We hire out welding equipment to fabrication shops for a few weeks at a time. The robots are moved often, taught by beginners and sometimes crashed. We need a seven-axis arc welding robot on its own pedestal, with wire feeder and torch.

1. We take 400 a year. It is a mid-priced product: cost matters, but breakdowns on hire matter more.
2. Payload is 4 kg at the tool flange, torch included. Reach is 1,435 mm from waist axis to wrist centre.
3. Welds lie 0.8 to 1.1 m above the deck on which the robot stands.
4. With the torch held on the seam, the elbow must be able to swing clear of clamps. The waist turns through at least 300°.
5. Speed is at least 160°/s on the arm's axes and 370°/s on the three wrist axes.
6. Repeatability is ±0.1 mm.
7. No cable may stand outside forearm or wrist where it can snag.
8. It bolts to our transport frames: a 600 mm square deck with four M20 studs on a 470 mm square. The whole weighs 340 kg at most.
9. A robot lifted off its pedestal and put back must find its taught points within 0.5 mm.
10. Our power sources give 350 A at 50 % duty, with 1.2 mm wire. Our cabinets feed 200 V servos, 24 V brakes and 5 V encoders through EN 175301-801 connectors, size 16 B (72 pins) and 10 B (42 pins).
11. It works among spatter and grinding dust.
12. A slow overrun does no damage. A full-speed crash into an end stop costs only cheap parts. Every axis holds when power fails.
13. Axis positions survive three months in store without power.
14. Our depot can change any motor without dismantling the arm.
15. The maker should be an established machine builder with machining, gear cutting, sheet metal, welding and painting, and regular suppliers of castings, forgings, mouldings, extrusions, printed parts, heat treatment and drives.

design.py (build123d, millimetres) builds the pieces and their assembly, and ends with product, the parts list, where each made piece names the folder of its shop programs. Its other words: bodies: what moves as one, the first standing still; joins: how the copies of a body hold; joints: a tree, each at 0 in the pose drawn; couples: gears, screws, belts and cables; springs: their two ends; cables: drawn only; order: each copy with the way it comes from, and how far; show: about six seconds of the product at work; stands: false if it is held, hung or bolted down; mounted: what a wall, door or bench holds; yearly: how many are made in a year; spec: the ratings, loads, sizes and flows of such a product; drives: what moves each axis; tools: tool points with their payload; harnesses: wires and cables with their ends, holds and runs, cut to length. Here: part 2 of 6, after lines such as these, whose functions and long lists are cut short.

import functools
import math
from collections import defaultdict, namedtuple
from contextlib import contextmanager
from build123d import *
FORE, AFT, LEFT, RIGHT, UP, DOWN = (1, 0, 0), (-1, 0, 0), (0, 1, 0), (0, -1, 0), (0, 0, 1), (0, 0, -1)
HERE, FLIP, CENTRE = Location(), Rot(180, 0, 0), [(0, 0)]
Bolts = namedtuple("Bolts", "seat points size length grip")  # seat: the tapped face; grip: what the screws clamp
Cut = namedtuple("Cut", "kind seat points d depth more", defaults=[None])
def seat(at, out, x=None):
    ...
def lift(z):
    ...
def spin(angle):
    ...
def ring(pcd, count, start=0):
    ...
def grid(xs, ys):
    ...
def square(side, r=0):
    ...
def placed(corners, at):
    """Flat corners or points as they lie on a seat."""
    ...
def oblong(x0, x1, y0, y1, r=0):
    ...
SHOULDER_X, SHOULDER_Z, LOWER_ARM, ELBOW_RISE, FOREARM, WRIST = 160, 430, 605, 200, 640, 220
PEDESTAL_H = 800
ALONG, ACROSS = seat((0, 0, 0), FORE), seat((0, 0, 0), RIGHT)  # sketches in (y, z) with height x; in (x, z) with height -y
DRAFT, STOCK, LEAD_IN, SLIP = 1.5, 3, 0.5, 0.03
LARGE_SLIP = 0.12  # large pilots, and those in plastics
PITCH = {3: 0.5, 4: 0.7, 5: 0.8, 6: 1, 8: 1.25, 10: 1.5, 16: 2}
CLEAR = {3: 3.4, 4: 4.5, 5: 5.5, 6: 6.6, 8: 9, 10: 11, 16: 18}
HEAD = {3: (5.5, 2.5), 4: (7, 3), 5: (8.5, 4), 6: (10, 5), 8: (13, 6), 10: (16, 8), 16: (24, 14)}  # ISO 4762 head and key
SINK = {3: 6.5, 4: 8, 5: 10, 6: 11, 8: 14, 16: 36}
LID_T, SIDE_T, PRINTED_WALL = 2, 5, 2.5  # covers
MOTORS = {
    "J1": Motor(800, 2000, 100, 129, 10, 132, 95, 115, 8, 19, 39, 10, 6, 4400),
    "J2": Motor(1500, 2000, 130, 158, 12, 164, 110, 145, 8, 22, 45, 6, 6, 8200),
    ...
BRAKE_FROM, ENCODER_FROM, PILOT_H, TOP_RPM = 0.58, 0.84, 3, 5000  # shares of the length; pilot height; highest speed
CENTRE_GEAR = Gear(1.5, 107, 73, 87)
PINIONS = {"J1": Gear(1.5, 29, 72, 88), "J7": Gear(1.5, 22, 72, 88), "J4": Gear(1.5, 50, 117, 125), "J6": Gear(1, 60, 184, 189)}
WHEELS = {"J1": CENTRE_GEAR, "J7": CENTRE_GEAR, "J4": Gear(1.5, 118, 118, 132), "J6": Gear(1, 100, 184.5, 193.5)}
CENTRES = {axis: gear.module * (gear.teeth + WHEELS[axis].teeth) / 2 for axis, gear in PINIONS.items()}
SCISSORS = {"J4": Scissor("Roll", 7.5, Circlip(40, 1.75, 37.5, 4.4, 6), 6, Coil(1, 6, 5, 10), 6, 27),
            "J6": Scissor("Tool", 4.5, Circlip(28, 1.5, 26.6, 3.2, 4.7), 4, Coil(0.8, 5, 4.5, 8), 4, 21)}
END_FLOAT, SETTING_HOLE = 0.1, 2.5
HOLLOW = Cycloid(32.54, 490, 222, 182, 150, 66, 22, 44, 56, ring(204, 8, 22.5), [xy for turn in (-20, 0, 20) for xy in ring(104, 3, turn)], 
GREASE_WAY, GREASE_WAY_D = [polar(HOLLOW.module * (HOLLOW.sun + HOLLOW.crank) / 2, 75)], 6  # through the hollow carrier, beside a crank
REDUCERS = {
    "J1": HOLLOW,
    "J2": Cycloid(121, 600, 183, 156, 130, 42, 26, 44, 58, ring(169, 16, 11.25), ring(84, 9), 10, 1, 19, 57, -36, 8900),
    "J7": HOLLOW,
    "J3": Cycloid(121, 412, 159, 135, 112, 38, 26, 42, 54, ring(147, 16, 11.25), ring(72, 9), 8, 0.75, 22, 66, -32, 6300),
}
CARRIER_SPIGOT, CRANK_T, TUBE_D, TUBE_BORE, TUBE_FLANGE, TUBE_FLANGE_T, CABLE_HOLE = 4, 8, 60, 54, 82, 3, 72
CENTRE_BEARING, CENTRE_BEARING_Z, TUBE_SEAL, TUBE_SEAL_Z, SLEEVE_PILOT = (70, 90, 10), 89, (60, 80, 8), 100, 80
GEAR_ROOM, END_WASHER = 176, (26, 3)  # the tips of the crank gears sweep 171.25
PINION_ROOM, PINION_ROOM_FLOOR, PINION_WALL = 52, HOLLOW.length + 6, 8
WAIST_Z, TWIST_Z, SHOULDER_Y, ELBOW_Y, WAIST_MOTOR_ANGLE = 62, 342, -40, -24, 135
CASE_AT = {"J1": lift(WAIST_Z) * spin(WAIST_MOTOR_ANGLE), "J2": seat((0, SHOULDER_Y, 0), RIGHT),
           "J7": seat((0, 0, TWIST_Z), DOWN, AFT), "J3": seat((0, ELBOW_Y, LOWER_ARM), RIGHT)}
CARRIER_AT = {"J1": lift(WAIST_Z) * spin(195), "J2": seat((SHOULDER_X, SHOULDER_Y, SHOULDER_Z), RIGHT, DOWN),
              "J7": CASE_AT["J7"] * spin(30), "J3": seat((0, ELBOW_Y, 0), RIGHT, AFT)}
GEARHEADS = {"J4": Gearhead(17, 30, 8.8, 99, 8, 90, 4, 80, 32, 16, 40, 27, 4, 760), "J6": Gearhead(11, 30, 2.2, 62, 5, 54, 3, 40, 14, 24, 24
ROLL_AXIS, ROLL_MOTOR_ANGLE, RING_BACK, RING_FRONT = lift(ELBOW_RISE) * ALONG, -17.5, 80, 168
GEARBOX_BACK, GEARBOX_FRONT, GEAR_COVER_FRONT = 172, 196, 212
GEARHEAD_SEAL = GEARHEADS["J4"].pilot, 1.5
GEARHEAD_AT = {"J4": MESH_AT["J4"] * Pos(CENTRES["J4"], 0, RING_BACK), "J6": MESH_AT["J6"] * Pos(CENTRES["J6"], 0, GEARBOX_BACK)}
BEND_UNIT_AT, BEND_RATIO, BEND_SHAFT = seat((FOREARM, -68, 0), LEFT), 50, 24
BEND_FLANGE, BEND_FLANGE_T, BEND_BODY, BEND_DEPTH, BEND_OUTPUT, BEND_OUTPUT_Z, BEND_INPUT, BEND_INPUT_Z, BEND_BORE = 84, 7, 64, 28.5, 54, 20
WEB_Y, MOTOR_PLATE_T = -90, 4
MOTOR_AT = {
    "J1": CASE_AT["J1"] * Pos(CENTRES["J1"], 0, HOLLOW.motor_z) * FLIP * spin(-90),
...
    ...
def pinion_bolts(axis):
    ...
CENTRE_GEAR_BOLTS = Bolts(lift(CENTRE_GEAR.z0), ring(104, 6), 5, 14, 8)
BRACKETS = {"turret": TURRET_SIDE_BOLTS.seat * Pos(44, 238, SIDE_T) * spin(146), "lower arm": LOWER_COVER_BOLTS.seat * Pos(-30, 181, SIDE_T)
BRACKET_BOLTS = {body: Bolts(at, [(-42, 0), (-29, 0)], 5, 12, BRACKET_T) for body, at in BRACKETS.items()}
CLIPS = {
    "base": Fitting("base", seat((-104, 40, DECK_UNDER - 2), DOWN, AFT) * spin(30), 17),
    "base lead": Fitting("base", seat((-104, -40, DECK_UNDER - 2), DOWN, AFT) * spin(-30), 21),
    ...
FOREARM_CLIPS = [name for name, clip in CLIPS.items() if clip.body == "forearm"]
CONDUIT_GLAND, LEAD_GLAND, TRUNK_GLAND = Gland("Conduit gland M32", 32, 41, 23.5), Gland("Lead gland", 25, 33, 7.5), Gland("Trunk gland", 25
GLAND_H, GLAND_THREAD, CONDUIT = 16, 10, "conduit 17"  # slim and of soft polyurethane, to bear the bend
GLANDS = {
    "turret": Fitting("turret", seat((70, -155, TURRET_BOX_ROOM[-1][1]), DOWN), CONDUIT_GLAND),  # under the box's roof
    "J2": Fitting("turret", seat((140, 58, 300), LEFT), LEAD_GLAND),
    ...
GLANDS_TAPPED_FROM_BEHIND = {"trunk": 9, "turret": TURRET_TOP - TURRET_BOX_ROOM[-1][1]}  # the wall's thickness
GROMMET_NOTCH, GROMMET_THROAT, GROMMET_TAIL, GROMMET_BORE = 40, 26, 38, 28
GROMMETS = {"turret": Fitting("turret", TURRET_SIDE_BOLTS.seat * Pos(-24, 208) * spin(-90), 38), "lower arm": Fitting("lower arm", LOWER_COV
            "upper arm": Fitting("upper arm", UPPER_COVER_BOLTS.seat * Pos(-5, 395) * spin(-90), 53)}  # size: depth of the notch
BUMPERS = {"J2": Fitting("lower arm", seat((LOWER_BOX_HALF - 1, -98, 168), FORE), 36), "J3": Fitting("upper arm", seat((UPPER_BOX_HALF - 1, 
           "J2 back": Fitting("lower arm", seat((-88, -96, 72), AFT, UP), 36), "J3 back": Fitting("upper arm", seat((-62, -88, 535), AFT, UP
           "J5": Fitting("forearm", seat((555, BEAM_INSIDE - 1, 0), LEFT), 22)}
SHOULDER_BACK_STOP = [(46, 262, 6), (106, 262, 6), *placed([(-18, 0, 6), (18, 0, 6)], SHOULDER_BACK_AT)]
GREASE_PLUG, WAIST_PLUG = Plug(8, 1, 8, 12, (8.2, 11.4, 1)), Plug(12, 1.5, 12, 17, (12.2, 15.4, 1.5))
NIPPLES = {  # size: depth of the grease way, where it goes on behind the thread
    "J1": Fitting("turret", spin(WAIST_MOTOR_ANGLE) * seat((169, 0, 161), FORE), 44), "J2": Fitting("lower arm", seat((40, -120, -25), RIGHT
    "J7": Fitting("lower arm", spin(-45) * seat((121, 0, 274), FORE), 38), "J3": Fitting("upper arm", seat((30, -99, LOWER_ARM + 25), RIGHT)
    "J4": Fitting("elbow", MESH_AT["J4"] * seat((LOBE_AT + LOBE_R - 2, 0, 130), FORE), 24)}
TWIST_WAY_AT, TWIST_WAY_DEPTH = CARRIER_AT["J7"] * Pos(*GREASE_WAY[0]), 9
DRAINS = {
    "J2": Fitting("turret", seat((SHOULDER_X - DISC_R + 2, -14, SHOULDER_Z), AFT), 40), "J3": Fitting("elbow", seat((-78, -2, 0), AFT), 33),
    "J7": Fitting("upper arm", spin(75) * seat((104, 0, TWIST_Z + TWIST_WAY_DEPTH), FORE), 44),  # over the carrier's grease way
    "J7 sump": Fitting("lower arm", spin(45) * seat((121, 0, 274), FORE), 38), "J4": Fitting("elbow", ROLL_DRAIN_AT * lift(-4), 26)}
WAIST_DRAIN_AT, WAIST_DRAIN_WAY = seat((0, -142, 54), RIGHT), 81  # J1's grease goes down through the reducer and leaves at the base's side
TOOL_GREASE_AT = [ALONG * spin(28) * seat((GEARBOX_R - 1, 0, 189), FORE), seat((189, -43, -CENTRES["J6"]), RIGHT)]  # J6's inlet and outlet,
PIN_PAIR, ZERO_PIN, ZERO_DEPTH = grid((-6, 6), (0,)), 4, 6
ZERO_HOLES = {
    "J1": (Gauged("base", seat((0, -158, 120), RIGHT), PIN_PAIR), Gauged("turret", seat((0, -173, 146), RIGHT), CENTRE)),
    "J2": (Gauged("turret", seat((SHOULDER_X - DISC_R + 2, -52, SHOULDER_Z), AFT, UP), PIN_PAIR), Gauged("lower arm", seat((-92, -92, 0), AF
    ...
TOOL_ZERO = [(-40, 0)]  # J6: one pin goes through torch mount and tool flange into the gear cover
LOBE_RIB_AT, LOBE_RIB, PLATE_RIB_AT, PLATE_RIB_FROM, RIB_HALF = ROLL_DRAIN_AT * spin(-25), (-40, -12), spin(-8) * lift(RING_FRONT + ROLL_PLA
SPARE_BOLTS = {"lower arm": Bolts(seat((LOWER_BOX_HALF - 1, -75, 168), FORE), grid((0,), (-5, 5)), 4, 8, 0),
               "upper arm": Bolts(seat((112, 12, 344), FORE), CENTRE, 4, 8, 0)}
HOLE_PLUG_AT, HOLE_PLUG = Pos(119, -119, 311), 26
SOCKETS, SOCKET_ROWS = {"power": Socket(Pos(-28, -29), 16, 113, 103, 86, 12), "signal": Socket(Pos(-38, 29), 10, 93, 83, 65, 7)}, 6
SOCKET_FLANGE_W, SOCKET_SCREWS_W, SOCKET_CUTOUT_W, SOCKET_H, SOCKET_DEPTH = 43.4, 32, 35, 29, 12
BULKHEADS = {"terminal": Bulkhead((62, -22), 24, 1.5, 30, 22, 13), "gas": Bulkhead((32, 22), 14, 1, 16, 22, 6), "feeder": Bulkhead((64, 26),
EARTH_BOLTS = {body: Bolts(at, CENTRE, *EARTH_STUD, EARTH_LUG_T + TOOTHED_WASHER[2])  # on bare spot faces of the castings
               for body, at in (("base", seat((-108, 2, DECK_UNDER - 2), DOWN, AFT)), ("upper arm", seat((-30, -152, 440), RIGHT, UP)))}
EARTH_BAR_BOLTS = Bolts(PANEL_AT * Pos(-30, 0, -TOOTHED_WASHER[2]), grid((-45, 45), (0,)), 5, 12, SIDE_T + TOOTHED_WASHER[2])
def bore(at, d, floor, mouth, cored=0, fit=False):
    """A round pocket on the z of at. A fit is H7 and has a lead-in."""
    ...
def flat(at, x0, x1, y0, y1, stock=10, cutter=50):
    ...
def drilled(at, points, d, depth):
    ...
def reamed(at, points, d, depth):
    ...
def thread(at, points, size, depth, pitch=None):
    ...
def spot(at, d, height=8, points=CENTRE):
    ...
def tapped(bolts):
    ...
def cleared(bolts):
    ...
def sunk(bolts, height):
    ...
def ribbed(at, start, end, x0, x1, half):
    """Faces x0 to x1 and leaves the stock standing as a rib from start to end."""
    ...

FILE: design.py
def fitting_cuts(body, clips=(), clip_seat=22):
    cuts = []
    for name in clips:
        cuts += [spot(CLIPS[name].seat, clip_seat, 4), tapped(clip_bolt(name))]
    for name, f in ((name, f) for name, f in GLANDS.items() if f.body == body):
        if wall := GLANDS_TAPPED_FROM_BEHIND.get(name):
            behind = f.seat * lift(-wall) * FLIP
            cuts += [spot(behind, f.size.body + 1)] * (f.size is CONDUIT_GLAND) + [thread(behind, CENTRE, f.size.thread, wall + 3, 1.5)]
        else:
            cuts += [spot(f.seat, f.size.body + 1), thread(f.seat, CENTRE, f.size.thread, GLAND_THREAD + 3 if f.size is CONDUIT_GLAND else 0.75 * f.size.thread, 1.5)]
    for f in (f for f in BUMPERS.values() if f.body == body):
        cuts += [spot(f.seat, f.size + 2, 10), thread(f.seat, CENTRE, 6, 13)]
    for f in (f for f in (*NIPPLES.values(), *DRAINS.values()) if f.body == body):
        cuts += [spot(f.seat, 14, 16), thread(f.seat, CENTRE, GREASE_PLUG.d, 12.5, GREASE_PLUG.pitch)] + [drilled(f.seat, CENTRE, GREASE_PLUG.d - GREASE_PLUG.pitch, f.size)] * bool(f.size)
    for g in (g for pair in ZERO_HOLES.values() for g in pair if g.body == body):
        cuts += [spot(g.seat, 2 * ZERO_PIN, 3, g.points), reamed(g.seat, g.points, ZERO_PIN, ZERO_DEPTH)]
    if body in SPARE_BOLTS:
        cuts += [spot(SPARE_BOLTS[body].seat, SINK[4], 4, SPARE_BOLTS[body].points), tapped(SPARE_BOLTS[body])]
    if body in EARTH_BOLTS:
        cuts += [spot(EARTH_BOLTS[body].seat, 22, 4), tapped(EARTH_BOLTS[body])]
    return cuts


def hollow_case_cuts(axis):
    at, r, m = CASE_AT[axis], HOLLOW, MOTORS[axis]
    motor, cored = at * Pos(CENTRES[axis], 0, 0), GEAR_ROOM - 2 * STOCK
    return [bore(at, GEAR_ROOM, CENTRE_BEARING_Z, r.flange_to, TUBE_D - 2), bore(at, r.body, r.length + 3, r.flange_to, cored, fit=True),
            bore(at, CENTRE_BEARING[1], CENTRE_BEARING_Z + CENTRE_BEARING[2], CENTRE_BEARING_Z, TUBE_D - 2, fit=True),
            bore(at, TUBE_SEAL[1], TUBE_SEAL_Z + TUBE_SEAL[2], CENTRE_BEARING_Z + CENTRE_BEARING[2], TUBE_D - 2, fit=True),
            bore(at, TUBE_D + 4, r.motor_z + 5, TUBE_SEAL_Z, TUBE_D - 2), tapped(case_bolts(axis)),
            flat(motor * lift(r.motor_z), *[side * (m.square / 2 + 2) for side in (-1, 1, -1, 1)], stock=12, cutter=20),
            bore(motor, m.pilot, r.motor_z - PILOT_H - 1, r.motor_z, fit=True), bore(motor, PINION_ROOM, PINION_ROOM_FLOOR, r.motor_z - PILOT_H), tapped(motor_bolts(axis))]


def carrier_cuts(axis, scoop):
    at, r, m = CARRIER_AT[axis], REDUCERS[axis], MOTORS[axis]
    face = r.flange_from - 2
    return [bore(at, r.flange + 10, face, face + 5, r.body - 2), bore(at, r.body + 4, CARRIER_SPIGOT, face, r.bore), bore(at, r.pilot, 0, CARRIER_SPIGOT, r.bore, fit=True),
            bore(at, m.corners + 6, r.motor_z, r.motor_z - scoop, m.pilot - 6), bore(at, m.pilot, r.motor_z / 2, r.motor_z, r.bore, fit=True),
            bore(at, r.bore + 6, 8, r.motor_z / 2, r.bore), cleared(carrier_bolts(axis)), tapped(motor_bolts(axis))]


def hub_cuts(axis):
    at, r = CASE_AT[axis], REDUCERS[axis]
    return [bore(at, r.flange + 8, r.flange_to, r.flange_to - 20, r.body - 22), bore(at, r.body - 16, r.length + CRANK_T + 4, r.flange_to),
            bore(at, r.body, r.length + 1, r.flange_to, r.body - 16, fit=True), sunk(case_bolts(axis), 32), cleared(case_bolts(axis))]


BASE_CUTS = [
    flat(FLIP, -325, 215, -215, 215, STOCK + 1), bore(HERE, 322, FLOOR_RECESS, 0, 290), bore(HERE, 128, DECK_UNDER, DECK_UNDER - 5, CABLE_HOLE - 6),
    cleared(carrier_bolts("J1")), tapped(FLOOR_BOLTS), drilled(lift(DECK_UNDER - STOCK) * FLIP, WEEP_HOLES, CLEAR[6], 19),
    bore(HERE, 340, BASE_H, BASE_H + 5, 290), bore(HERE, 356, CONNECTOR_BOX_H + 1, BASE_H, 314)._replace(kind="rim"),
    flat(WAIST_PIN_AT, *WAIST_PIN_SLOT, 20, 20), flat(WAIST_BUFFER_AT, -15, 15, *WAIST_PIN_SLOT[2:], 5, 20), reamed(WAIST_PIN_AT, CENTRE, WAIST_PIN[0], WAIST_PIN_DEPTH),
    bore(HERE, 200, WAIST_Z + CARRIER_SPIGOT, WAIST_Z + 9, CABLE_HOLE - 6),
    bore(HERE, HOLLOW.pilot, WAIST_Z, WAIST_Z + CARRIER_SPIGOT, CABLE_HOLE - 6, fit=True), bore(HERE, CABLE_HOLE, DECK_UNDER - 4, WAIST_Z, CABLE_HOLE - 6),
    spot(lift(FOOT_H), SINK[16], 6, FOOT_BOLTS.points), drilled(FLIP, FOOT_BOLTS.points, CLEAR[16], FOOT_H + STOCK),
    flat(lift(BATTERY_TOP), -300, -170, -125, 125, 5), tapped(BATTERY_LID_BOLTS), spot(BOARD_AT, 14, 4, BOARD_BOLTS.points), tapped(BOARD_BOLTS),
    flat(PANEL_AT, -130, 130, -90, 90), tapped(PANEL_BOLTS), *fitting_cuts("base", ["base", "base lead"]), reamed(FLIP, placed(FOOT_PINS[:1], FLIP), FOOT_PIN[0], FOOT_PIN[1] / 2 + 1),
    flat(FOOT_SLOT_AT, *FOOT_SLOT, FOOT_PIN[1] / 2 + 1, 10),
    drilled(CARRIER_AT["J1"], GREASE_WAY, GREASE_WAY_D, 8), spot(WAIST_DRAIN_AT, WAIST_PLUG.collar + 3, 22), thread(WAIST_DRAIN_AT, CENTRE, WAIST_PLUG.d, 15, WAIST_PLUG.pitch),
    drilled(WAIST_DRAIN_AT, CENTRE, WAIST_PLUG.d - WAIST_PLUG.pitch, WAIST_DRAIN_WAY)]
TURRET_CUTS = [
    bore(HERE, 250, WAIST_Z + HOLLOW.flange_to, 96, 160), bore(HERE, 370, TURRET_UNDER, TURRET_UNDER - 10, 296)._replace(kind="rim"), *hollow_case_cuts("J1"),
    flat(lift(TURRET_TOP), -200, 43, -215, 185, 12), tapped(TURRET_LID_BOLTS), flat(TURRET_SIDE_BOLTS.seat, -90, 140, 140, 305, 5), tapped(TURRET_SIDE_BOLTS),
    *carrier_cuts("J2", 66), *fitting_cuts("turret", ["turret", "turret lead"]),
    flat(WAIST_DOG_AT * lift(WAIST_DOG_T) * FLIP, 0, 32, -WAIST_DOG_HALF - 0.3, WAIST_DOG_HALF + 0.3, WAIST_DOG_T + STOCK + 1, 10), tapped(WAIST_DOG_BOLTS)]
SHOULDER_HALF_CUTS = [
    bore(HERE, 250, TWIST_RIM, TWIST_RIM + 8, 215), bore(CASE_AT["J7"], HOLLOW.flange + 2, HOLLOW.flange_to, TWIST_Z - TWIST_RIM, 160), *hollow_case_cuts("J7"),
    flat(lift(LOWER_BOX_TOP), -104, 104, -186, -123, 7, 20), *[flat(at, -50, 14, -13, 13, 7, 20) for at in STOP_BLOCKS], tapped(STOP_STRUT_BOLTS),
    *[tapped(STOP_BLOCK_BOLTS._replace(seat=at)) for at in STOP_BLOCKS], *hub_cuts("J2"),
    flat(LOWER_COVER_BOLTS.seat, -120, 120, 105, 320, 8), tapped(LOWER_COVER_BOLTS), *fitting_cuts("lower arm")]
DRIVER_NOTCHES = [(x, y) for x, y in placed(HOLLOW.carrier_bolts, CARRIER_AT["J7"]) if y > 0]  # in the window's edge, over the J7 screws
ELBOW_HALF_CUTS = [
    flat(lift(UPPER_UNDER) * FLIP, -95, 95, 70, 200, 8), bore(HERE, 247, UPPER_UNDER - 6, 292, 246), bore(HERE, 247, UPPER_UNDER, UPPER_UNDER - 6, 60),
    bore(HERE, HOLLOW.pilot, TWIST_Z, UPPER_UNDER, CABLE_HOLE - 6, fit=True),
    bore(HERE, CABLE_HOLE, UPPER_FLOOR + 5, TWIST_Z, CABLE_HOLE - 6), drilled(CARRIER_AT["J7"], HOLLOW.carrier_bolts, CLEAR[10], UPPER_FLOOR - TWIST_Z + 4),
    Cut("back", lift(UPPER_FLOOR + 6) * FLIP, CENTRE, 124, 6), drilled(TWIST_WAY_AT, CENTRE, GREASE_WAY_D, TWIST_WAY_DEPTH), *hub_cuts("J3"),
    flat(UPPER_COVER_BOLTS.seat, -90, 90, 305, 555, 7), tapped(UPPER_COVER_BOLTS), flat(lift(HOOD_TOP), -160, 100, -64, 95, 8), thread(HOOD_LID_BOLTS.seat, HOOD_LID_BOLTS.points, HOOD_LID_BOLTS.size, 13),
    spot(lift(HOOD_TOP - 56), HEAD[10][0] + 1, 56, DRIVER_NOTCHES), flat(SLOPE_AT, -130, 130, -95, 66, 8), tapped(SLOPE_LID_BOLTS), *fitting_cuts("upper arm")]
ELBOW_HOUSING_CUTS = [
    flat(ROLL_AXIS * lift(RING_FRONT), -175, 104, -145, 145, 9), *ribbed(LOBE_RIB_AT, *LOBE_RIB, -125, 75, 95),
    bore(ROLL_AXIS, ROLL_ROOM, ROLL_ROOM_FLOOR, RING_FRONT, ROLL_BACK_SEAL[0], fit=True),
    bore(ROLL_AXIS, ROLL_BACK_SEAL[1], ROLL_ROOM_FLOOR - 12, ROLL_ROOM_FLOOR, ROLL_BACK_SEAL[0], fit=True),
    bore(ROLL_AXIS, ROLL_BACK_SEAL[0] + 6, RING_BACK - 9, ROLL_ROOM_FLOOR - 12, ROLL_BACK_SEAL[0]), tapped(ROLL_PLATE_BOLTS),
    flat(ROLL_AXIS * lift(RING_BACK) * FLIP, -80, 205, -135, ELBOW_RISE - SHELF_Z - 10, 9, 20), bore(GEARHEAD_AT["J4"], GEARHEADS["J4"].flange + 9, 0, -9, 70),
    bore(GEARHEAD_AT["J4"], GEARHEAD_SEAL[0] + 1.6 * GEARHEAD_SEAL[1], 2, 0, 70), bore(GEARHEAD_AT["J4"], GEARHEADS["J4"].pilot, 64, 0, fit=True),
    tapped(gearhead_bolts("J4")), *carrier_cuts("J3", 22),
    flat(ELBOW_COVER_BOLTS.seat, -20, 195, 108, 342, 5), tapped(ELBOW_COVER_BOLTS),
    flat(lift(SHELF_Z), -60, 38, -62, 62, 6, 20), tapped(SHELF_BOLTS), spot(HOLE_PLUG_AT, 36), spot(HOLE_PLUG_AT * lift(-16), HOLE_PLUG, 16),
    spot(RING_HOLES_AT, 10, 5, RING_HOLES), thread(RING_HOLES_AT, RING_HOLES, 6, 10), tapped(clip_bolt("post")), *fitting_cuts("elbow", ["elbow", "neck"])]
FOREARM_CUTS = [
    bore(ALONG, 160, FOREARM_ROOT, FOREARM_ROOT - 7, 54), bore(ALONG, ROLL_BORE + 10, FOREARM_ROOT + 4, FOREARM_ROOT, 54, fit=True),
    bore(ALONG, ROLL_BORE + 6, FOREARM_WALL + 5, FOREARM_ROOT + 4, 54), drilled(ALONG * lift(FOREARM_ROOT) * FLIP, FOREARM_BOLTS.points, CLEAR[5], 19),
    reamed(ALONG * lift(FOREARM_ROOT) * FLIP, [(x, -y) for x, y in FOREARM_DOWEL], 5, 8), Cut("back", ALONG * lift(FOREARM_WALL + 6) * FLIP, CENTRE, 110, 6),
    bore(BEND_UNIT_AT, 100, 0, 4, BEND_BODY - 6), bore(BEND_UNIT_AT, 250, -5.5, 0, BEND_FLANGE)._replace(kind="rim"), bore(BEND_UNIT_AT, BEND_BODY, -BEND_DEPTH - 1.5, 0, BEND_BODY - 6, fit=True),
    tapped(BEND_UNIT_BOLTS), flat(FOREARM_COVER_AT, 200, 715, -105, 100, 7), tapped(FOREARM_COVER_BOLTS),
    flat(MOTOR_AT["J5"], -27, 43, -40, 23, 4, 12), tapped(MOTOR_PLATE_BOLTS), flat(FOREARM_PAD_AT, -25, 25, -29, 29, 4, 20),
    thread(FOREARM_PAD_AT, grid((0,), (-9, 9)), 5, 8), *fitting_cuts("forearm", FOREARM_CLIPS, 16)]
WRIST_BODY_CUTS = [
    flat(ACROSS * lift(-WRIST_OUTSIDE), -75, 228, -72, 72, 5), bore(WRIST_AT, BEND_FLANGE + 2, BEND_FLANGE_T + 4, -4, BEND_BODY - 2),
    bore(WRIST_AT, BEND_BODY + 2, BEND_OUTPUT_Z - 2, BEND_FLANGE_T + 4), bore(WRIST_AT, BEND_OUTPUT, BEND_OUTPUT_Z, BEND_OUTPUT_Z - 2, fit=True),
    spot(WRIST_AT * lift(BEND_OUTPUT_Z + 1.5) * FLIP, 26, 1.5),
    flat(WRIST_COVER_BOLTS.seat, -70, 152, -70, 70, 5, 20), bore(WRIST_AT, 54, BEND_OUTPUT_Z + WRIST_WEB, 30), flat(WRIST_AT * lift(BEND_OUTPUT_Z + WRIST_WEB), 0, 70, -12, 12, 6, 20),
    drilled(WRIST_AT * lift(BEND_OUTPUT_Z + WRIST_WEB), CENTRE, 20, 14), cleared(WRIST_BOLTS), tapped(WRIST_COVER_BOLTS),
    flat(ALONG * lift(GEARBOX_FRONT), -100, 90, -145, 90, 7), bore(ALONG, COVER_PILOT, GEAR_ROOM_FLOOR, GEARBOX_FRONT, TOOL_BACK_BEARING[0], fit=True),
    bore(ALONG, TOOL_BACK_BEARING[1], GEAR_ROOM_FLOOR - TOOL_BACK_BEARING[2] - SHIM_T, GEAR_ROOM_FLOOR, TOOL_BACK_BEARING[0], fit=True),
    bore(ALONG, 60, GEARBOX_BACK - 6, GEAR_ROOM_FLOOR - TOOL_BACK_BEARING[2] - SHIM_T, TOOL_BACK_BEARING[0]),
    bore(GEARHEAD_AT["J6"], 65, GEAR_ROOM_FLOOR - GEARBOX_BACK, GEARBOX_FRONT - GEARBOX_BACK),
    bore(GEARHEAD_AT["J6"], GEARHEADS["J6"].pilot, -6, GEAR_ROOM_FLOOR - GEARBOX_BACK, fit=True), tapped(GEAR_COVER_BOLTS),
    Cut("back", GEARHEAD_AT["J6"] * lift(-4), CENTRE, GEARHEADS["J6"].flange + 1, 4),
    thread(GEARHEAD_AT["J6"] * lift(GEAR_ROOM_FLOOR - GEARBOX_BACK), gearhead_bolts("J6").points, 3, 11.5),
    thread(ALONG * lift(GEARBOX_FRONT), PILLARS, 4, 28), *fitting_cuts("wrist", ["wrist"]),
    *[cut for at in TOOL_GREASE_AT for cut in (spot(at, 8, 3), thread(at, CENTRE, 6, 11))], spot(WRIST_TAP_AT, 8, 4), thread(WRIST_TAP_AT, CENTRE, 4, 8)]


# ================================================================ modelling helpers
def outline(corners):
    """A closed wire through corners (x, y) or (x, y, radius)."""
    points, ends, arcs = [Vector(*corner[:2]) for corner in corners], [], []
    for k, (corner, point) in enumerate(zip(corners, points)):
        r = corner[2] if len(corner) > 2 else 0
        back, on = ((points[j % len(points)] - point).normalized() for j in (k - 1, k + 1))
        half = math.radians(back.get_angle(on)) / 2
        ends.append((point + back * (r / math.tan(half)), point + on * (r / math.tan(half))))
        arcs.append([Edge.make_three_point_arc(ends[k][0], point + (back + on).normalized() * (r / math.sin(half) - r), ends[k][1])] if r else [])
    edges = []
    for k, arc in enumerate(arcs):
        start, end = ends[k][1], ends[(k + 1) % len(ends)][0]
        edges += arc + ([Edge.make_line(start, end)] if (end - start).length > 1e-6 else [])
    return Wire(edges)


def inset(corners, by):
    """The same outline, moved inward."""
    points = [Vector(*corner[:2]) for corner in corners]
    sense = math.copysign(1, sum(points[k - 1].cross(point).Z for k, point in enumerate(points)))
    moved = []
    for k, (corner, point) in enumerate(zip(corners, points)):
        a, b = (point - points[k - 1]).normalized(), (points[(k + 1) % len(points)] - point).normalized()
        point += Vector(-a.Y - b.Y, a.X + b.X) * (sense * by / (1 + a.dot(b)))
        r = corner[2] if len(corner) > 2 else 0
        moved.append((point.X, point.Y, r and max(r - math.copysign(1, a.cross(b).Z) * sense * by, 0.5)))
    return moved


def slope(height):
    return abs(height) * math.tan(math.radians(DRAFT))


def prism(corners, z0, z1, at=HERE):
    return Solid.extrude(Face(outline(corners)), (0, 0, z1 - z0)).moved(at * lift(z0))


def drafted(corners, z0, z1, at=HERE, edge=0):
    """A block that is widest at height 0 and leans in toward z0 and z1, with rounded far edges."""
    block = Solid.make_loft([outline(inset(corners, slope(z))).moved(lift(z)) for z in sorted({z0, z1} | ({0} if z0 < 0 < z1 else set()))], ruled=True)
    if edge:
        far = [z for z in (z0, z1) if abs(z) == max(abs(z0), abs(z1))]
        block = block.fillet(edge, [e for e in block.edges() if any(abs(e.center().Z - z) < 1e-4 for z in far)])
    return block.moved(at)


def flowing(rows, pull, ruled=False):
    """A body lofted along z through rounded sections that lean in from the mould's parting, x = 0 or y = 0."""
    sections = []
    for z, u0, u1, v0, v1, radii in rows:
        r0, r1 = radii if isinstance(radii, tuple) else (radii, radii)
        corners = [(0, v0, 0), (u1, v0 + slope(u1), r1), (u1, v1 - slope(u1), r1), (0, v1, 0), (u0, v1 - slope(u0), r0), (u0, v0 + slope(u0), r0)]
        sections.append(outline(corners if pull == "x" else [(v, u, r) for u, v, r in corners]).moved(lift(z)))
    return Solid.make_loft(sections, ruled)


def turned(profile, at=HERE):
    """A profile of (radius, z) corners, revolved about z."""
    return Solid.revolve(Face(outline(profile)).moved(Location(Plane.XZ)), 360, Axis.Z).moved(at)


def rod(d, z0, z1, at=HERE):
    return Solid.make_cylinder(d / 2, abs(z1 - z0)).moved(at * lift(min(z0, z1)))


def domed(corners, height, radius):
    block = prism(corners, 0, height)
    return block.fillet(radius, block.edges().group_by(Axis.Z)[-1])


def hexagon(across_flats, z0, z1):
    return prism(ring(across_flats / math.cos(math.pi / 6), 6), z0, z1)


# ---------------------------------------------------------------- turned pieces
Turning = namedtuple("Turning", "outside inside cuts groove", defaults=[(), None])  # groove: floor diameter, from, to


def lands(z, *steps):
    """Corners (radius, z) of a stepped face that starts at z; each step is a diameter and the z where it ends."""
    starts = [z] + [end for _, end in steps]
    return [(d / 2, height) for (d, end), start in zip(steps, starts) for height in (start, end)]


def tip(gear):
    return gear.module * (gear.teeth + 2)


def on(frame, bolts):
    """The same screws, as a piece that lies at frame sees them."""
    return bolts._replace(seat=frame.inverse() * bolts.seat)


def through(bolts, thickness):
    return thread(bolts.seat, bolts.points, bolts.size, thickness + 2.5 * PITCH[bolts.size])


def motor_pinion_teeth(axis):
    gear = PINIONS[axis]
    return gear._replace(z0=HOLLOW.motor_z - gear.z1, z1=HOLLOW.motor_z - gear.z0)


def motor_pinion_blank(axis):
    gear, m = motor_pinion_teeth(axis), MOTORS[axis]
    return Turning(lands(m.collar, (m.shaft + 14, gear.z0), (tip(gear), gear.z1)), lands(m.collar, (m.shaft, gear.z1)))


def scissor_teeth(axis):
    return PINIONS[axis]._replace(z0=PINIONS[axis].z1, z1=PINIONS[axis].z1 + SCISSORS[axis].width)


def wind(axis):
    """How far one tooth squeezes a scissor gear's springs."""
    return 2 * math.pi * SCISSORS[axis].radius / PINIONS[axis].teeth


def spring_seats(axis):
    """The middle of each spring, between pinion and scissor gear; y runs along it."""
    s = SCISSORS[axis]
    return [spin(360 * (k + 0.5) / s.count) * Pos(s.radius, 0, PINIONS[axis].z1) for k in range(s.count)]


def spring_pocket(axis, at):
    coil = SCISSORS[axis].coil
    cutter = coil.outer / 2
    return flat(at * lift(-coil.outer / 2 - END_FLOAT), -(coil.outer + cutter) / 2, (coil.outer + cutter) / 2, -coil.fitted / 2 - wind(axis), coil.fitted / 2, coil.outer / 2 + END_FLOAT, cutter)


def flange_pinion_blank(axis):
    gear, g, bolts, s = PINIONS[axis], GEARHEADS[axis], pinion_bolts(axis), SCISSORS[axis]
    face, groove, end = GEARHEAD_FACE[axis] + g.length, gear.z1 + s.width + END_FLOAT, gear.z1 + s.width + s.beyond
    hub = [(g.output + 10, gear.z0)] * (gear.z0 > face - SPIGOT)
    head_room = [(g.output_pcd + SINK[bolts.size] + 1, end)] * (face + bolts.grip < end)
    return Turning(lands(face - SPIGOT, *hub, (tip(gear), gear.z1), (s.circlip.shaft - SLIP, end)),
                   lands(face - SPIGOT, (g.output, face), (round(0.55 * g.output_pcd), face + bolts.grip), *head_room),
                   [cleared(bolts._replace(seat=lift(face))), drilled(lift(gear.z1), [(s.radius, 0)], SETTING_HOLE, 3), *[spring_pocket(axis, at) for at in spring_seats(axis)]],
                   (s.circlip.groove, groove, groove + s.circlip.t + END_FLOAT))


def scissor_blank(axis):
    gear, s, ahead = scissor_teeth(axis), SCISSORS[axis], spin(2 * flank_play(axis))
    return Turning(lands(gear.z0, (tip(gear), gear.z1)), lands(gear.z0, (s.circlip.shaft, gear.z1)),
                   [drilled(lift(gear.z0) * FLIP, [(s.radius, 0)], SETTING_HOLE, s.width + 1), *[spring_pocket(axis, ahead * at * FLIP) for at in spring_seats(axis)]])


SPIGOT, SEAT, GEARHEAD_FACE = 2, 0.025, {"J4": RING_BACK, "J6": GEARBOX_BACK}  # SEAT: off a close-fitting shaft, or on a pressed pin
BEARING_SEAT = 0.02  # m5; it widens a thin inner ring, so the bearings have C3 clearance
CENTRE_GEAR_BLANK = Turning(
    lands(CENTRE_GEAR.z0, (tip(CENTRE_GEAR), CENTRE_GEAR.z1), (CENTRE_BEARING[0] + 6, CENTRE_BEARING_Z), (CENTRE_BEARING[0] + BEARING_SEAT, CENTRE_BEARING_Z + CENTRE_BEARING[2])),
    lands(CENTRE_GEAR.z0, (SLEEVE_PILOT, CENTRE_GEAR.z0 + SPIGOT + 1), (TUBE_D + 2, CENTRE_BEARING_Z + CENTRE_BEARING[2])),
    [sunk(CENTRE_GEAR_BOLTS, 6), cleared(CENTRE_GEAR_BOLTS)])
TUBE_LENGTH = HOLLOW.motor_z + 2
GUARD_TUBE = Turning(lands(0, (TUBE_FLANGE - 0.5, TUBE_FLANGE_T - 0.1), (HOLLOW.bore - 2 * SLIP, 16), (TUBE_D, TUBE_LENGTH - 3)) + [(TUBE_D / 2 - 0.8, TUBE_LENGTH)],
                     [(TUBE_BORE / 2 + 2, 0), *lands(2, (TUBE_BORE, TUBE_LENGTH - 2)), (TUBE_BORE / 2 + 1, TUBE_LENGTH)], groove=(HOLLOW.bore - 3.2, 10, 12.65))
END_WASHER_BLANK = Turning(lands(0, END_WASHER), lands(0, (CLEAR[5], END_WASHER[1])))

ROLL_BEARING_FRONT, ROLL_PLATE_BACK, ROLL_SEAL_FLOOR = ROLL_BEARING_X + ROLL_BEARING[2], 146, RING_FRONT + ROLL_PLATE_T - 2
ROLL_PLATE = Turning(
    lands(ROLL_PLATE_BACK, (ROLL_ROOM - LARGE_SLIP, RING_FRONT), (2 * ROLL_PLATE_R, RING_FRONT + ROLL_PLATE_T + STOCK)),
    lands(ROLL_PLATE_BACK, (ROLL_BEARING[1], ROLL_BEARING_FRONT), (ROLL_FRONT_SEAL[1], ROLL_SEAL_FLOOR), (ROLL_FRONT_SEAL[0] + 6, RING_FRONT + ROLL_PLATE_T + STOCK)),
    [tapped(on(ROLL_AXIS, ROLL_BEARING_BOLTS)), drilled(lift(RING_FRONT) * FLIP, placed(ROLL_PLATE_BOLTS.points, FLIP), CLEAR[5], ROLL_PLATE_T + 1),
     *ribbed(PLATE_RIB_AT, PLATE_RIB_FROM, 140, -140, 140, 120), thread(ROLL_AXIS.inverse() * ROLL_PIN_AT, CENTRE, 8, 10)], (ROLL_ROOM - 3.2, 155, 157.65))
ROLL_SHAFT = Turning(
    lands(RING_BACK + 2, (ROLL_BACK_SEAL[0], WHEELS["J4"].z0), (ROLL_BEARING[0] - SEAT, ROLL_BEARING_FRONT), (ROLL_FRONT_SEAL[0], FOREARM_ROOT), (ROLL_BORE + 10 - SLIP, FOREARM_ROOT + 3.5)),
    lands(RING_BACK + 2, (ROLL_BORE, FOREARM_ROOT + 3.5)),
    [drilled(lift(FOREARM_ROOT), FOREARM_BOLTS.points, CLEAR[5], FOREARM_ROOT - ROLL_BEARING_FRONT + 1), reamed(lift(FOREARM_ROOT), FOREARM_DOWEL, 5, 10)])
ROLL_WHEEL_BLANK = Turning(lands(WHEELS["J4"].z0, (tip(WHEELS["J4"]), WHEELS["J4"].z1), (112, ROLL_BEARING_X)), lands(WHEELS["J4"].z0, (ROLL_BEARING[0], ROLL_BEARING_X)),
                           [cleared(on(ALONG, ROLL_WHEEL_BOLTS))])
WRIST_TUBE_Z = BEND_OUTPUT_Z + WRIST_WEB
WRIST_TUBE = Turning(lands(BEND_INPUT_Z - 6, (BEND_BORE - 1, WRIST_TUBE_Z), (48, WRIST_TUBE_Z + WRIST_TUBE_FLANGE)),
                     lands(BEND_INPUT_Z - 6, (BEND_BORE - 3.5, WRIST_TUBE_Z + WRIST_TUBE_FLANGE)), [cleared(on(WRIST_AT, WRIST_BOLTS))])
TOOL_SHAFT_BACK = GEAR_ROOM_FLOOR - TOOL_BACK_BEARING[2]
TOOL_SHAFT_BLANK = Turning(
    lands(TOOL_SHAFT_BACK, (TOOL_BACK_BEARING[0] + BEARING_SEAT, GEAR_ROOM_FLOOR), (TOOL_BACK_BEARING[0] + 4, WHEELS["J6"].z0), (tip(WHEELS["J6"]), WHEELS["J6"].z1),
          (TOOL_FRONT_BEARING[0] + 5, GEARBOX_FRONT), (TOOL_FRONT_BEARING[0] + BEARING_SEAT, TOOL_FLANGE_BACK + 2)),
    lands(TOOL_SHAFT_BACK, (TOOL_BORE, TOOL_FLANGE_BACK + 2)), [tapped(on(ALONG, TOOL_FLANGE_BOLTS))])
TOOL_FLANGE = Turning(
    lands(TOOL_FLANGE_BACK, (TOOL_FLANGE_D - LARGE_SLIP, WRIST)), lands(TOOL_FLANGE_BACK, (TOOL_FRONT_BEARING[0] + SLIP, TOOL_FLANGE_BACK + 2), (TOOL_BORE, WRIST)),
    [cleared(on(ALONG, TOOL_FLANGE_BOLTS)), through(on(ALONG, TORCH_MOUNT_BOLTS), WRIST - TOOL_FLANGE_BACK), reamed(lift(WRIST), TOOL_DOWEL + TOOL_ZERO, ZERO_PIN, WRIST - TOOL_FLANGE_BACK + 1)])
MOUNT_LIP, MOUNT_D, MOUNT_WAIST, SENSOR_D, SENSOR_NOSE, SENSOR_CONE = WRIST - 4, 98, 60, 70, 54, 284
# The shock sensor's housing is dead: the current runs in a brass power body inside an insulating sleeve
STEM_D, STEM_X, SLEEVE_D, POWER_HEAD_D, POWER_HEAD_X, WIRE_WAY = 20, 152, 28, 36, (288, 324), 6
SENSOR_LEAD_D, SENSOR_LEAD_R = 4.2, 17.8  # the switch's lead leaves the sensor's back, and lies beside the sleeve in the hollow shaft


def sensor_holes(face, depth):
    return [drilled(lift(face), SENSOR_BOLTS.points, SENSOR_BUSH.outside + 0.2, depth + 1), drilled(lift(face), [(SENSOR_LEAD_R, 0)], 5, depth + 1)]


TORCH_INSULATOR = Turning(lands(MOUNT_FRONT, (MOUNT_WAIST, SENSOR_X)), lands(MOUNT_FRONT, (SLEEVE_D + LARGE_SLIP, SENSOR_X)), sensor_holes(SENSOR_X, SENSOR_X - MOUNT_FRONT))
TORCH_MOUNT = Turning(
    lands(MOUNT_LIP, (MOUNT_D, WRIST + 7)) + [(42, WRIST + 7), (MOUNT_WAIST / 2, MOUNT_FRONT)],
    lands(MOUNT_LIP, (TOOL_FLANGE_D, WRIST), (64, WRIST + 18)) + [(27, MOUNT_FRONT - MOUNT_WALL)] + lands(MOUNT_FRONT - MOUNT_WALL, (SLEEVE_D + LARGE_SLIP, MOUNT_FRONT)),
    [*[flat(lift(WRIST + TORCH_MOUNT_BOLTS.grip) * spin(angle), 35, 58, -5.1, 5.1, 22, 10) for angle in (*range(30, 360, 60), 180)],
     drilled(lift(WRIST + TORCH_MOUNT_BOLTS.grip), TORCH_MOUNT_BOLTS.points + TOOL_ZERO, CLEAR[4], 7),
     *sensor_holes(MOUNT_FRONT, MOUNT_WALL), drilled(lift(WRIST) * FLIP, TOOL_DOWEL, 4.1, 5)])
# The swan neck: a copper conductor, an insulating layer and a dead steel jacket. Its plug is sealed by an O-ring, keyed in the power body's slit and clamped there
NECK_D, NECK_LINING, NECK_CORE, NECK_PLUG, NECK_NOSE, NECK_SEAL, NECK_GROOVE = 18, 15, 12, (16, 30), 17, (13, 1.5), (13.6, 4, 6)
NECK_X, NECK_STRAIGHT, NECK_RADIUS, NECK_BEND, NECK_END, CLAMP_SLIT = POWER_HEAD_X[1] - NECK_PLUG[1], 72, 50, 45, 30, 3
NECK_AT, NECK_BOLT = ALONG * lift(NECK_X) * spin(-90), Bolts(seat((12, CLAMP_SLIT / 2, POWER_HEAD_X[1] - 9), RIGHT), CENTRE, 5, 16, 8)
# The clamp screw is live. The sleeve lines its hole right through the housing, and a plastic cap shuts it
CLAMP_LINING, CLAMP_LINING_H = 17, 21.5
CLAMP_CAP_AT = NECK_BOLT.seat * lift(4 + CLAMP_LINING_H)
CLAMP_CAP_THREAD, CLAMP_CAP_LENGTH = thread(CLAMP_CAP_AT, CENTRE, 12, 6.5, 1), 5
NECK_END_AT = Pos(NECK_RADIUS, 0, NECK_STRAIGHT) * Rot(0, NECK_BEND, 0) * Pos(-NECK_RADIUS, 0, NECK_END)
NECK_THREAD, TIP_HOLDER_LENGTH, TIP_LENGTH = thread(NECK_END_AT, CENTRE, 10, 14, 1), 20, 24
TIP_THREAD = thread(lift(TIP_HOLDER_LENGTH), CENTRE, 6, 9)
GAS_HOLES = [drilled(seat((6.5, 0, 8), FORE), CENTRE, 2.5, 14)]
SPANNER_FLATS = [flat(lift(12) * spin(angle), -14, 14, 5.5, 12, 9, 6) for angle in (0, 180)]
BUSH_LIP, NOZZLE_THREAD = 3, thread(lift(-12) * FLIP, CENTRE, 20, 16, 1)
TIP_HOLDER = Turning(lands(-11, (NECK_THREAD.d, 0), (13, BUSH_LIP + 0.1), (16, 5), (13, TIP_HOLDER_LENGTH)), lands(-11, (5, TIP_HOLDER_LENGTH)),
                     [TIP_THREAD, *SPANNER_FLATS, *GAS_HOLES], (8.4, -2, 0))  # its collar keeps the bush on
NOZZLE_BUSH = Turning(lands(-NECK_NOSE, (23, -12), (NOZZLE_THREAD.d, BUSH_LIP)), lands(-NECK_NOSE, (NECK_LINING, 0), (13.2, BUSH_LIP)))
NOZZLE = Turning(lands(-12, (23, 26)) + [(9, TIP_HOLDER_LENGTH + TIP_LENGTH)], lands(-12, (18.5, 26)) + [(7.5, TIP_HOLDER_LENGTH + TIP_LENGTH)], [NOZZLE_THREAD])

# ---------------------------------------------------------------- pieces cut from sheet and plate
Sheet = namedtuple("Sheet", "corners t holes windows taps", defaults=[(), ()])  # holes and taps: points and diameter


def holes_for(bolts):
    return bolts.points, CLEAR[bolts.size]


def point_on(bolts, at):
    return placed(CENTRE, bolts.seat.inverse() * at)


def clip_tap(bolts, name):
    return point_on(bolts, CLIPS[name].seat), clip_bolt(name).size


def socket_bolts(s):
    return Bolts(lift(SIDE_T), grid((-s.screws / 2, s.screws / 2), (-SOCKET_SCREWS_W / 2, SOCKET_SCREWS_W / 2)), 4, 10, 4.5)


def socket_cutout(s):
    return oblong(-s.cutout / 2, s.cutout / 2, -SOCKET_CUTOUT_W / 2, SOCKET_CUTOUT_W / 2, 3)


def lid(corners, bolts, windows=(), taps=()):
    return Sheet(corners, bolts.grip, [holes_for(bolts)], windows, taps)


def notch(depth, over=0):
    """A keyhole, whose throat keeps the grommet in."""
    half, throat = GROMMET_NOTCH / 2 + over, GROMMET_THROAT / 2 + over
    flank = [(depth, throat), (half, throat), (half / 4, half), (-half, half, half)]
    return [(x, -y, *r) for x, y, *r in flank] + flank[::-1]


def side_cover(corners, edge, bolts, body):
    """A cable box's cover, with the welding lead's notch in one edge, and its bracket or clip."""
    if body in BRACKETS:
        tap = placed(BRACKET_BOLTS[body].points, bolts.seat.inverse() * BRACKETS[body]), BRACKET_BOLTS[body].size
    else:
        tap = clip_tap(bolts, "upper lead")
    return lid(corners[:edge] + placed(notch(GROMMETS[body].size), bolts.seat.inverse() * GROMMETS[body].seat) + corners[edge:], bolts, taps=[tap])


SHEETS = {
    "floor_plate": Sheet(square(FLOOR_PLATE, 25), FLOOR_PLATE_T, [(ring(ANCHOR_PITCH * math.sqrt(2), 4, 45), ANCHOR_HOLE), (CENTRE, 300)]),
    "pedestal_side": Sheet(oblong(-COLUMN / 2, COLUMN / 2 - COLUMN_T, FLOOR_PLATE_T, PEDESTAL_H - PEDESTAL_TOP_T), COLUMN_T, []),
    "pedestal_top": Sheet(square(PEDESTAL_TOP, 4), PEDESTAL_TOP_T + STOCK, [(CENTRE, 120)], taps=[(FOOT_BOLTS.points, FOOT_BOLTS.size), (PEDESTAL_CLAMPS, 8)]),
    "base_floor": lid(square(321, 160.5), FLOOR_BOLTS),
    "rear_panel": Sheet(PANEL, SIDE_T, [holes_for(PANEL_BOLTS), (placed(EARTH_BAR_BOLTS.points, on(PANEL_AT, EARTH_BAR_BOLTS).seat), CLEAR[EARTH_BAR_BOLTS.size])]
                        + [([b.point], b.d + 0.4) for b in BULKHEADS.values()], [placed(socket_cutout(s), s.at) for s in SOCKETS.values()],
                        [(placed(socket_bolts(s).points, s.at), socket_bolts(s).size) for s in SOCKETS.values()]),
    "battery_lid": lid(inset(BATTERY_BOX, 1.5), BATTERY_LID_BOLTS),
    "turret_lid": lid(TURRET_LID, TURRET_LID_BOLTS, [placed(inset(MOTOR_CAP, PRINTED_WALL), MOTOR_CAP_AT)], [(placed(MOTOR_CAP_BOLTS.points, MOTOR_CAP_AT), MOTOR_CAP_BOLTS.size)]),
    "turret_cover": side_cover(TURRET_SIDE_COVER, 1, TURRET_SIDE_BOLTS, "turret"),
    "shoulder_cover": side_cover(LOWER_COVER, 4, LOWER_COVER_BOLTS, "lower arm"),
    "twist_cover": side_cover(UPPER_COVER, 1, UPPER_COVER_BOLTS, "upper arm"),
    "hood_lid": lid(HOOD_LID, HOOD_LID_BOLTS),
    "slope_lid": lid(SLOPE_LID, SLOPE_LID_BOLTS),
    "elbow_cover": lid(ELBOW_COVER, ELBOW_COVER_BOLTS, taps=[clip_tap(ELBOW_COVER_BOLTS, "elbow lead")]),
    "forearm_cover": lid(inset(FOREARM_SIDE, 1), FOREARM_COVER_BOLTS),
    "motor_plate": Sheet(MOTOR_PLATE, MOTOR_PLATE_T, [(CENTRE, MOTORS["J5"].pilot + 0.2)],
                         [oblong(x - BELT_TAKE_UP, x + BELT_TAKE_UP, y - CLEAR[4] / 2, y + CLEAR[4] / 2, CLEAR[4] / 2) for x, y in MOTOR_PLATE_BOLTS.points],
                         [(motor_bolts("J5").points, MOTORS["J5"].screw)]),
    "feeder_shelf": Sheet(FEEDER_SHELF, SHELF_T, [holes_for(SHELF_BOLTS), (FEEDER_BOLTS.points, 16)], taps=[(INSULATOR_BOLTS.points, INSULATOR_BOLTS.size)]),
    "stop_strut": lid(STOP_STRUT, STOP_STRUT_BOLTS),
    "waist_dog": Sheet(WAIST_DOG, WAIST_DOG_T, []),
    "bearing_shim": Sheet(square(TOOL_BACK_BEARING[1] - 0.3, TOOL_BACK_BEARING[1] / 2 - 0.15), SHIM_T, [(CENTRE, 60)]),
}
PEDESTAL_TOP_CUTS = [
    *[flat(lift(PEDESTAL_TOP_T) * spin(angle), PEDESTAL_MIDDLE / 2, PEDESTAL_TOP / 2 + 10, -PEDESTAL_TOP / 2 - 10, PEDESTAL_MIDDLE / 2 + 30, STOCK + 0.4) for angle in range(0, 360, 90)],
    reamed(lift(PEDESTAL_TOP_T), FOOT_PINS, FOOT_PIN[0], FOOT_PIN[1] / 2)]
WAIST_DOG_CUTS = [cleared(on(WAIST_DOG_AT, WAIST_DOG_BOLTS))]

# ---------------------------------------------------------------- sawn blocks
STOP_BLOCK_CUTS = [cleared(STOP_BLOCK_BOLTS), thread(STOP_BUMPER_AT, CENTRE, 6, 13)]
INSULATOR_CUTS = [cleared(on(INSULATOR_BOLTS.seat, INSULATOR_BOLTS)), through(on(INSULATOR_BOLTS.seat, FEEDER_BOLTS), INSULATOR_T)]

# ---------------------------------------------------------------- wrist gear cover
GEAR_COVER_FACE, GEAR_COVER_BOSS, TOOL_SEAL_FLOOR = GEARBOX_FRONT + GEAR_COVER_BOLTS.grip, 104, GEAR_COVER_FRONT - 1.5
GEAR_COVER_CUTS = [
    bore(HERE, 256, GEARBOX_FRONT, GEARBOX_FRONT - COVER_PILOT_H, COVER_PILOT - 2 * SLIP)._replace(kind="rim"),
    bore(HERE, TOOL_FRONT_BEARING[1], GEARBOX_FRONT + TOOL_FRONT_BEARING[2], GEARBOX_FRONT - COVER_PILOT_H, fit=True),
    bore(HERE, TOOL_SEAL[1], TOOL_SEAL_FLOOR, GEARBOX_FRONT + TOOL_FRONT_BEARING[2], fit=True), bore(HERE, TOOL_SEAL[0] + 4, GEAR_COVER_FRONT + 1, TOOL_SEAL_FLOOR),
    *[drilled(lift(GEARBOX_FRONT) * FLIP, placed(b.points, FLIP), CLEAR[b.size], b.grip + 1) for b in (GEAR_COVER_BOLTS, LOBE_BOLTS)],
    bore(Pos(0, -CENTRES["J6"]), 48, GEARBOX_FRONT + 5, GEARBOX_FRONT),  # over the pinion's circlip
    bore(HERE, 256, GEAR_COVER_FACE, GEAR_COVER_FRONT, GEAR_COVER_BOSS)._replace(kind="rim"), reamed(lift(GEAR_COVER_FRONT), TOOL_ZERO, ZERO_PIN, 3)]

# ---------------------------------------------------------------- wire feeder and the torch cable's coupling
FEEDER_AT, FEEDER_UNDER, FEEDER_DECK = lift(ELBOW_RISE), SHELF_Z + SHELF_T + INSULATOR_T - ELBOW_RISE, 44
FEEDER_FOOT, FEEDER_FRAME, FEEDER_HALF = oblong(-186, -84, -41, 41, 8), oblong(-210, 0, FEEDER_UNDER + 3, FEEDER_DECK, 8), 20
FEEDER_DOOR, FEEDER_KNOBS, KNOB_TOP = oblong(-204, -34, FEEDER_DECK, 78, 5), [(-15, 12), (-170, 12)], 120
FEED_MOTOR_AT, FEED_MOTOR_D, FEED_MOTOR_X, FEED_GEARBOX_X, FEED_ROLLS_X = ALONG * Pos(60, 18), 74, (-112, 24), -156, -60
FEEDER_OUTLET, FEEDER_STUD_AT, FEEDER_GAS_AT, FEEDER_PLUG_AT = 24, seat((30, 4, 36), FORE, UP), Pos(11, -9, 48), Pos(11, 9, 48)
FEEDER_SENSOR_AT = seat((-32, FEEDER_HALF + 2, -30), LEFT)  # M8 socket (IEC 61076-2-104) for the shock sensor
FEED_GEARBOX_BOLTS = Bolts(ACROSS * lift(-FEEDER_HALF), grid((-138,), (-24, 26)), 5, 50, 2 * FEEDER_HALF)
FEED_MOTOR_BOLTS = Bolts(FEED_MOTOR_AT * lift(FEED_MOTOR_X[0]) * FLIP, ring(42, 2), 5, 50, FEED_MOTOR_X[0] - FEED_GEARBOX_X)
FEEDER_DOOR_BOLTS = Bolts(lift(FEEDER_DECK), grid((-193, -46), (2,)), 4, 40, 34)
FEEDER_BOSS, BOOT, BOOT_H = 20, [(-14, -14, 13), (30, -14, 5), (30, 14, 5), (-14, 14, 13)], 19
# Both ends of the torch cable; z = 0 is the mouth of the socket, and z points into it
CABLE_ENDS = {"torch": ("tool", ALONG * lift(STEM_X), "Cable coupling"), "feeder": ("elbow", ROLL_AXIS * lift(FEEDER_OUTLET) * FLIP, "Feeder coupling")}
UNION_D, UNION_PITCH, UNION_THREAD, CONTACT_CONE, CONTACT_TAIL, COUPLING_BORE = 24, 1.5, 15, [(7, 0), (5.5, 12)], 24, 28
SLEEVE_RELIEF = 1.5  # the torch's nut can go on over the sensor's sleeve, so only the cone stops it
CRIMP_D, CRIMP_BORE, CRIMP_DEPTH = 19, 15, 18  # 177 mm2, for 90 mm2 of copper round the 7 mm gas tube
CONTACT_SEAT = [(0, 0), *CONTACT_CONE, (5.5, 13), (0, 13)]
TORCH_COUPLING = [(20, -32), (21, -24), (26, -21), (27, -8), (34, -3, 3), (34, UNION_THREAD, 2)]
FEEDER_COUPLING = [(17.5, -26), (17.5, UNION_THREAD, 1)]  # it passes the roll shaft's bore

# ================================================================ castings: the skin and the room inside, both with machining stock
def gear_room(axis):
    """The cored room for a hollow reducer's centre gear."""
    wide, narrow, floor = GEAR_ROOM / 2 - STOCK, TUBE_D / 2 - 1, CENTRE_BEARING_Z - STOCK
    return turned([(0, 25), (wide, 25), (wide, floor, 3), (narrow, floor), (narrow, HOLLOW.motor_z + 12), (0, HOLLOW.motor_z + 12)], CASE_AT[axis])


def carrier_room(axis):
    """The cored way from a motor to its reducer."""
    r = REDUCERS[axis]
    motor, waist, case = MOTORS[axis].pilot / 2 - STOCK, r.bore / 2, r.body / 2 - 1
    return turned([(0, r.motor_z - 16), (motor, r.motor_z - 16), (motor, r.motor_z / 2 - STOCK, 3), (waist, r.motor_z / 2 - STOCK), (waist, 7),
                   (case, 7, 3), (case, r.flange_from + 10), (0, r.flange_from + 10)], CARRIER_AT[axis])


def hub_room(axis):
    """The cored hollow of an arm's hub."""
    r = REDUCERS[axis]
    return rod(r.body - 22, r.flange_to - 12, r.length + CRANK_T, CASE_AT[axis])


def base_skin():
    with BuildPart() as skin:
        add(turned(BASE_DRUM, spin(180)))
        for angle in range(45, 360, 90):
            add(drafted(FOOT, 0, FOOT_H + STOCK + 2, spin(angle) * lift(-STOCK), edge=3))
            for side in (1, -1):
                add(Solid.make_loft([outline(oblong(x0, x1, side * y0, side * y1, 2.5)).moved(spin(angle) * lift(z)) for z, x0, x1, y0, y1 in FOOT_RIB], True))
        add(drafted(CONNECTOR_BOX, 0, CONNECTOR_BOX_H + STOCK, lift(-STOCK), edge=6))
        add(drafted(BATTERY_BOX, 0, BATTERY_TOP + STOCK - 110, lift(110)))
    return skin.part


def base_room():
    with BuildPart() as room:
        add(prism(BOX_ROOM, BOX_BACK + 15, -135, ALONG))
        add([rod(321, 0, BASE_H), prism(WAIST_PIN_BOSS, WAIST_PIN_AT.position.X - 23, -150, ALONG)], mode=Mode.SUBTRACT)
        add([turned(BASE_WELL), turned(BASE_CELLAR), rod(CABLE_HOLE - 2 * STOCK, 0, BASE_H)])
        add([rod(30, -18, 15, WAIST_DRAIN_AT), rod(21, -60, 0, WAIST_DRAIN_AT)], mode=Mode.SUBTRACT)
        add([prism(BOX_MOUTH, BOX_BACK - 12, BOX_BACK + 20, ALONG), prism(CABLE_TUNNEL, -180, -110, ALONG)])
        add([prism(BATTERY_ROOM, BATTERY_FLOOR + 2, BATTERY_TOP + 10), prism(BATTERY_SHAFT, 100, BATTERY_TOP)])
    return room.part


def turret_skin():
    with BuildPart() as skin:
        add(turned(TURRET_FLANGE))
        add(prism(TURRET_DRUM, 157, TURRET_TOP + STOCK))
        add(flowing(UPRIGHT, "y", ruled=True))
        add(turned(SHOULDER_DISC, Pos(SHOULDER_X, 0, SHOULDER_Z) * ACROSS * spin(-90)))
        add(drafted(TURRET_BOX, 0, STOCK - TURRET_SIDE, ACROSS))
        add([drafted(stop, 0, 62, ACROSS * lift(56), edge=4) for stop in (SHOULDER_STOP, SHOULDER_BACK_STOP)])
        add(turned(PINION_LOBE, CASE_AT["J1"] * Pos(CENTRES["J1"], 0, PINION_ROOM_FLOOR)))
    return skin.part


def turret_room():
    with BuildPart() as room:
        add(prism(TURRET_ROOM, TURRET_FLOOR + STOCK, TURRET_TOP + 14))
        add(prism(oblong(28, 120, 40, 170), TURRET_TOP - 8, TURRET_TOP + 20), mode=Mode.SUBTRACT)
        add([flowing(UPRIGHT_ROOM, "y", ruled=True), turned(TURRET_DOME_ROOM)])
        add(prism(TURRET_BOX_ROOM, 64, 10 - TURRET_SIDE, ACROSS))
        add([rod(20, TURRET_TOP - 22, TURRET_TOP + 14, Pos(*point)) for point in TURRET_LID_BOLTS.points], mode=Mode.SUBTRACT)
        add([rod(20, -70, 2, CLIPS[name].seat) for name in ("turret", "turret lead")], mode=Mode.SUBTRACT)
        add([gear_room("J1"), carrier_room("J2")])
        add(turned(TURRET_GROOVE) - rod(138, 0, HOLLOW.motor_z, CASE_AT["J1"] * Pos(CENTRES["J1"], 0)) - prism(TURRET_WEB, 100, TURRET_FLOOR))
    return room.part

def shoulder_half_skin():
    with BuildPart() as skin:
        add(turned(TWIST_HOUSING, spin(-90)))
        add(flowing(KNEE, "x"))
        add(drafted(LOWER_BOX, -LOWER_BOX_HALF, LOWER_BOX_HALF, ALONG, edge=3))
        add(flowing(LOWER_BEAM, "x"))
        add(turned(LOWER_HUB, ACROSS * spin(90)))
        for side in (1, -1):  # cheeks that guard the conduit
            add(drafted(LOWER_CHEEK, *sorted((0, side * 10)), ALONG * lift(side * 79.5), edge=3))
        add(drafted(TWIST_MOTOR_BOSS, -152, 0, ALONG, edge=5))
    return skin.part


def shoulder_half_room():
    with BuildPart() as room:
        add([prism(LOWER_ROOM, 79, -ARM_SIDE - 9, ACROSS), prism(LOWER_WINDOW, 100, 14 - ARM_SIDE, ACROSS), flowing(KNEE_ROOM, "x")])
        add(rod(GEAR_ROOM + 18, 0, CENTRE_BEARING_Z + 10, CASE_AT["J7"]), mode=Mode.SUBTRACT)
        add(prism(NICHE_WALLS, -NICHE_BACK - NICHE_WALL, 14 - ARM_SIDE, ACROSS), mode=Mode.SUBTRACT)
        add([gear_room("J7"), prism(NICHE, -NICHE_BACK, 14 - ARM_SIDE, ACROSS)])
        add(rod(HOLLOW.flange + 2 - 2 * STOCK, HOLLOW.flange_to - STOCK, -10, CASE_AT["J7"]))
        add(hub_room("J2"))
    return room.part


def elbow_half_skin():
    with BuildPart() as skin:
        add(flowing(HOOD, "x"))
        add(prism(oblong(-150, 150, -100, 66), STOCK, 60, SLOPE_AT), mode=Mode.SUBTRACT)
        add(turned(UPPER_RING, spin(-90)))
        add([prism(TWIST_DOG, -DOG_W / 2, DOG_W / 2, spin(90 + side * DOG_ANGLE) * ACROSS) for side in (1, -1)])
        add(drafted(UPPER_BOX, -UPPER_BOX_HALF, UPPER_BOX_HALF, ALONG, edge=4))
        add(flowing(UPPER_BEAM, "x"))
        add(turned(UPPER_HUB, lift(LOWER_ARM) * ACROSS * spin(-90)))
    return skin.part


def elbow_half_room():
    with BuildPart() as room:
        add([flowing(HOOD_ROOM, "x"), prism(HOOD_WINDOW, HOOD_TOP - 30, HOOD_TOP + 12), prism(SLOPE_WINDOW, -25, 12, SLOPE_AT)])
        add([prism(UPPER_ROOM, 60, -ARM_SIDE - 9, ACROSS) - prism(oblong(-70, 70, -82, 0), HOOD_TOP - 12, LOWER_ARM), prism(UPPER_WINDOW, 100, 14 - ARM_SIDE, ACROSS)])
        add([rod(CABLE_HOLE - 2 * STOCK, UPPER_UNDER - 14, UPPER_FLOOR + 10), hub_room("J3")])
        add(prism(oblong(-8, 8, -8, 34, 7), -16, 2, EARTH_BOLTS["upper arm"].seat), mode=Mode.SUBTRACT)
    return room.part
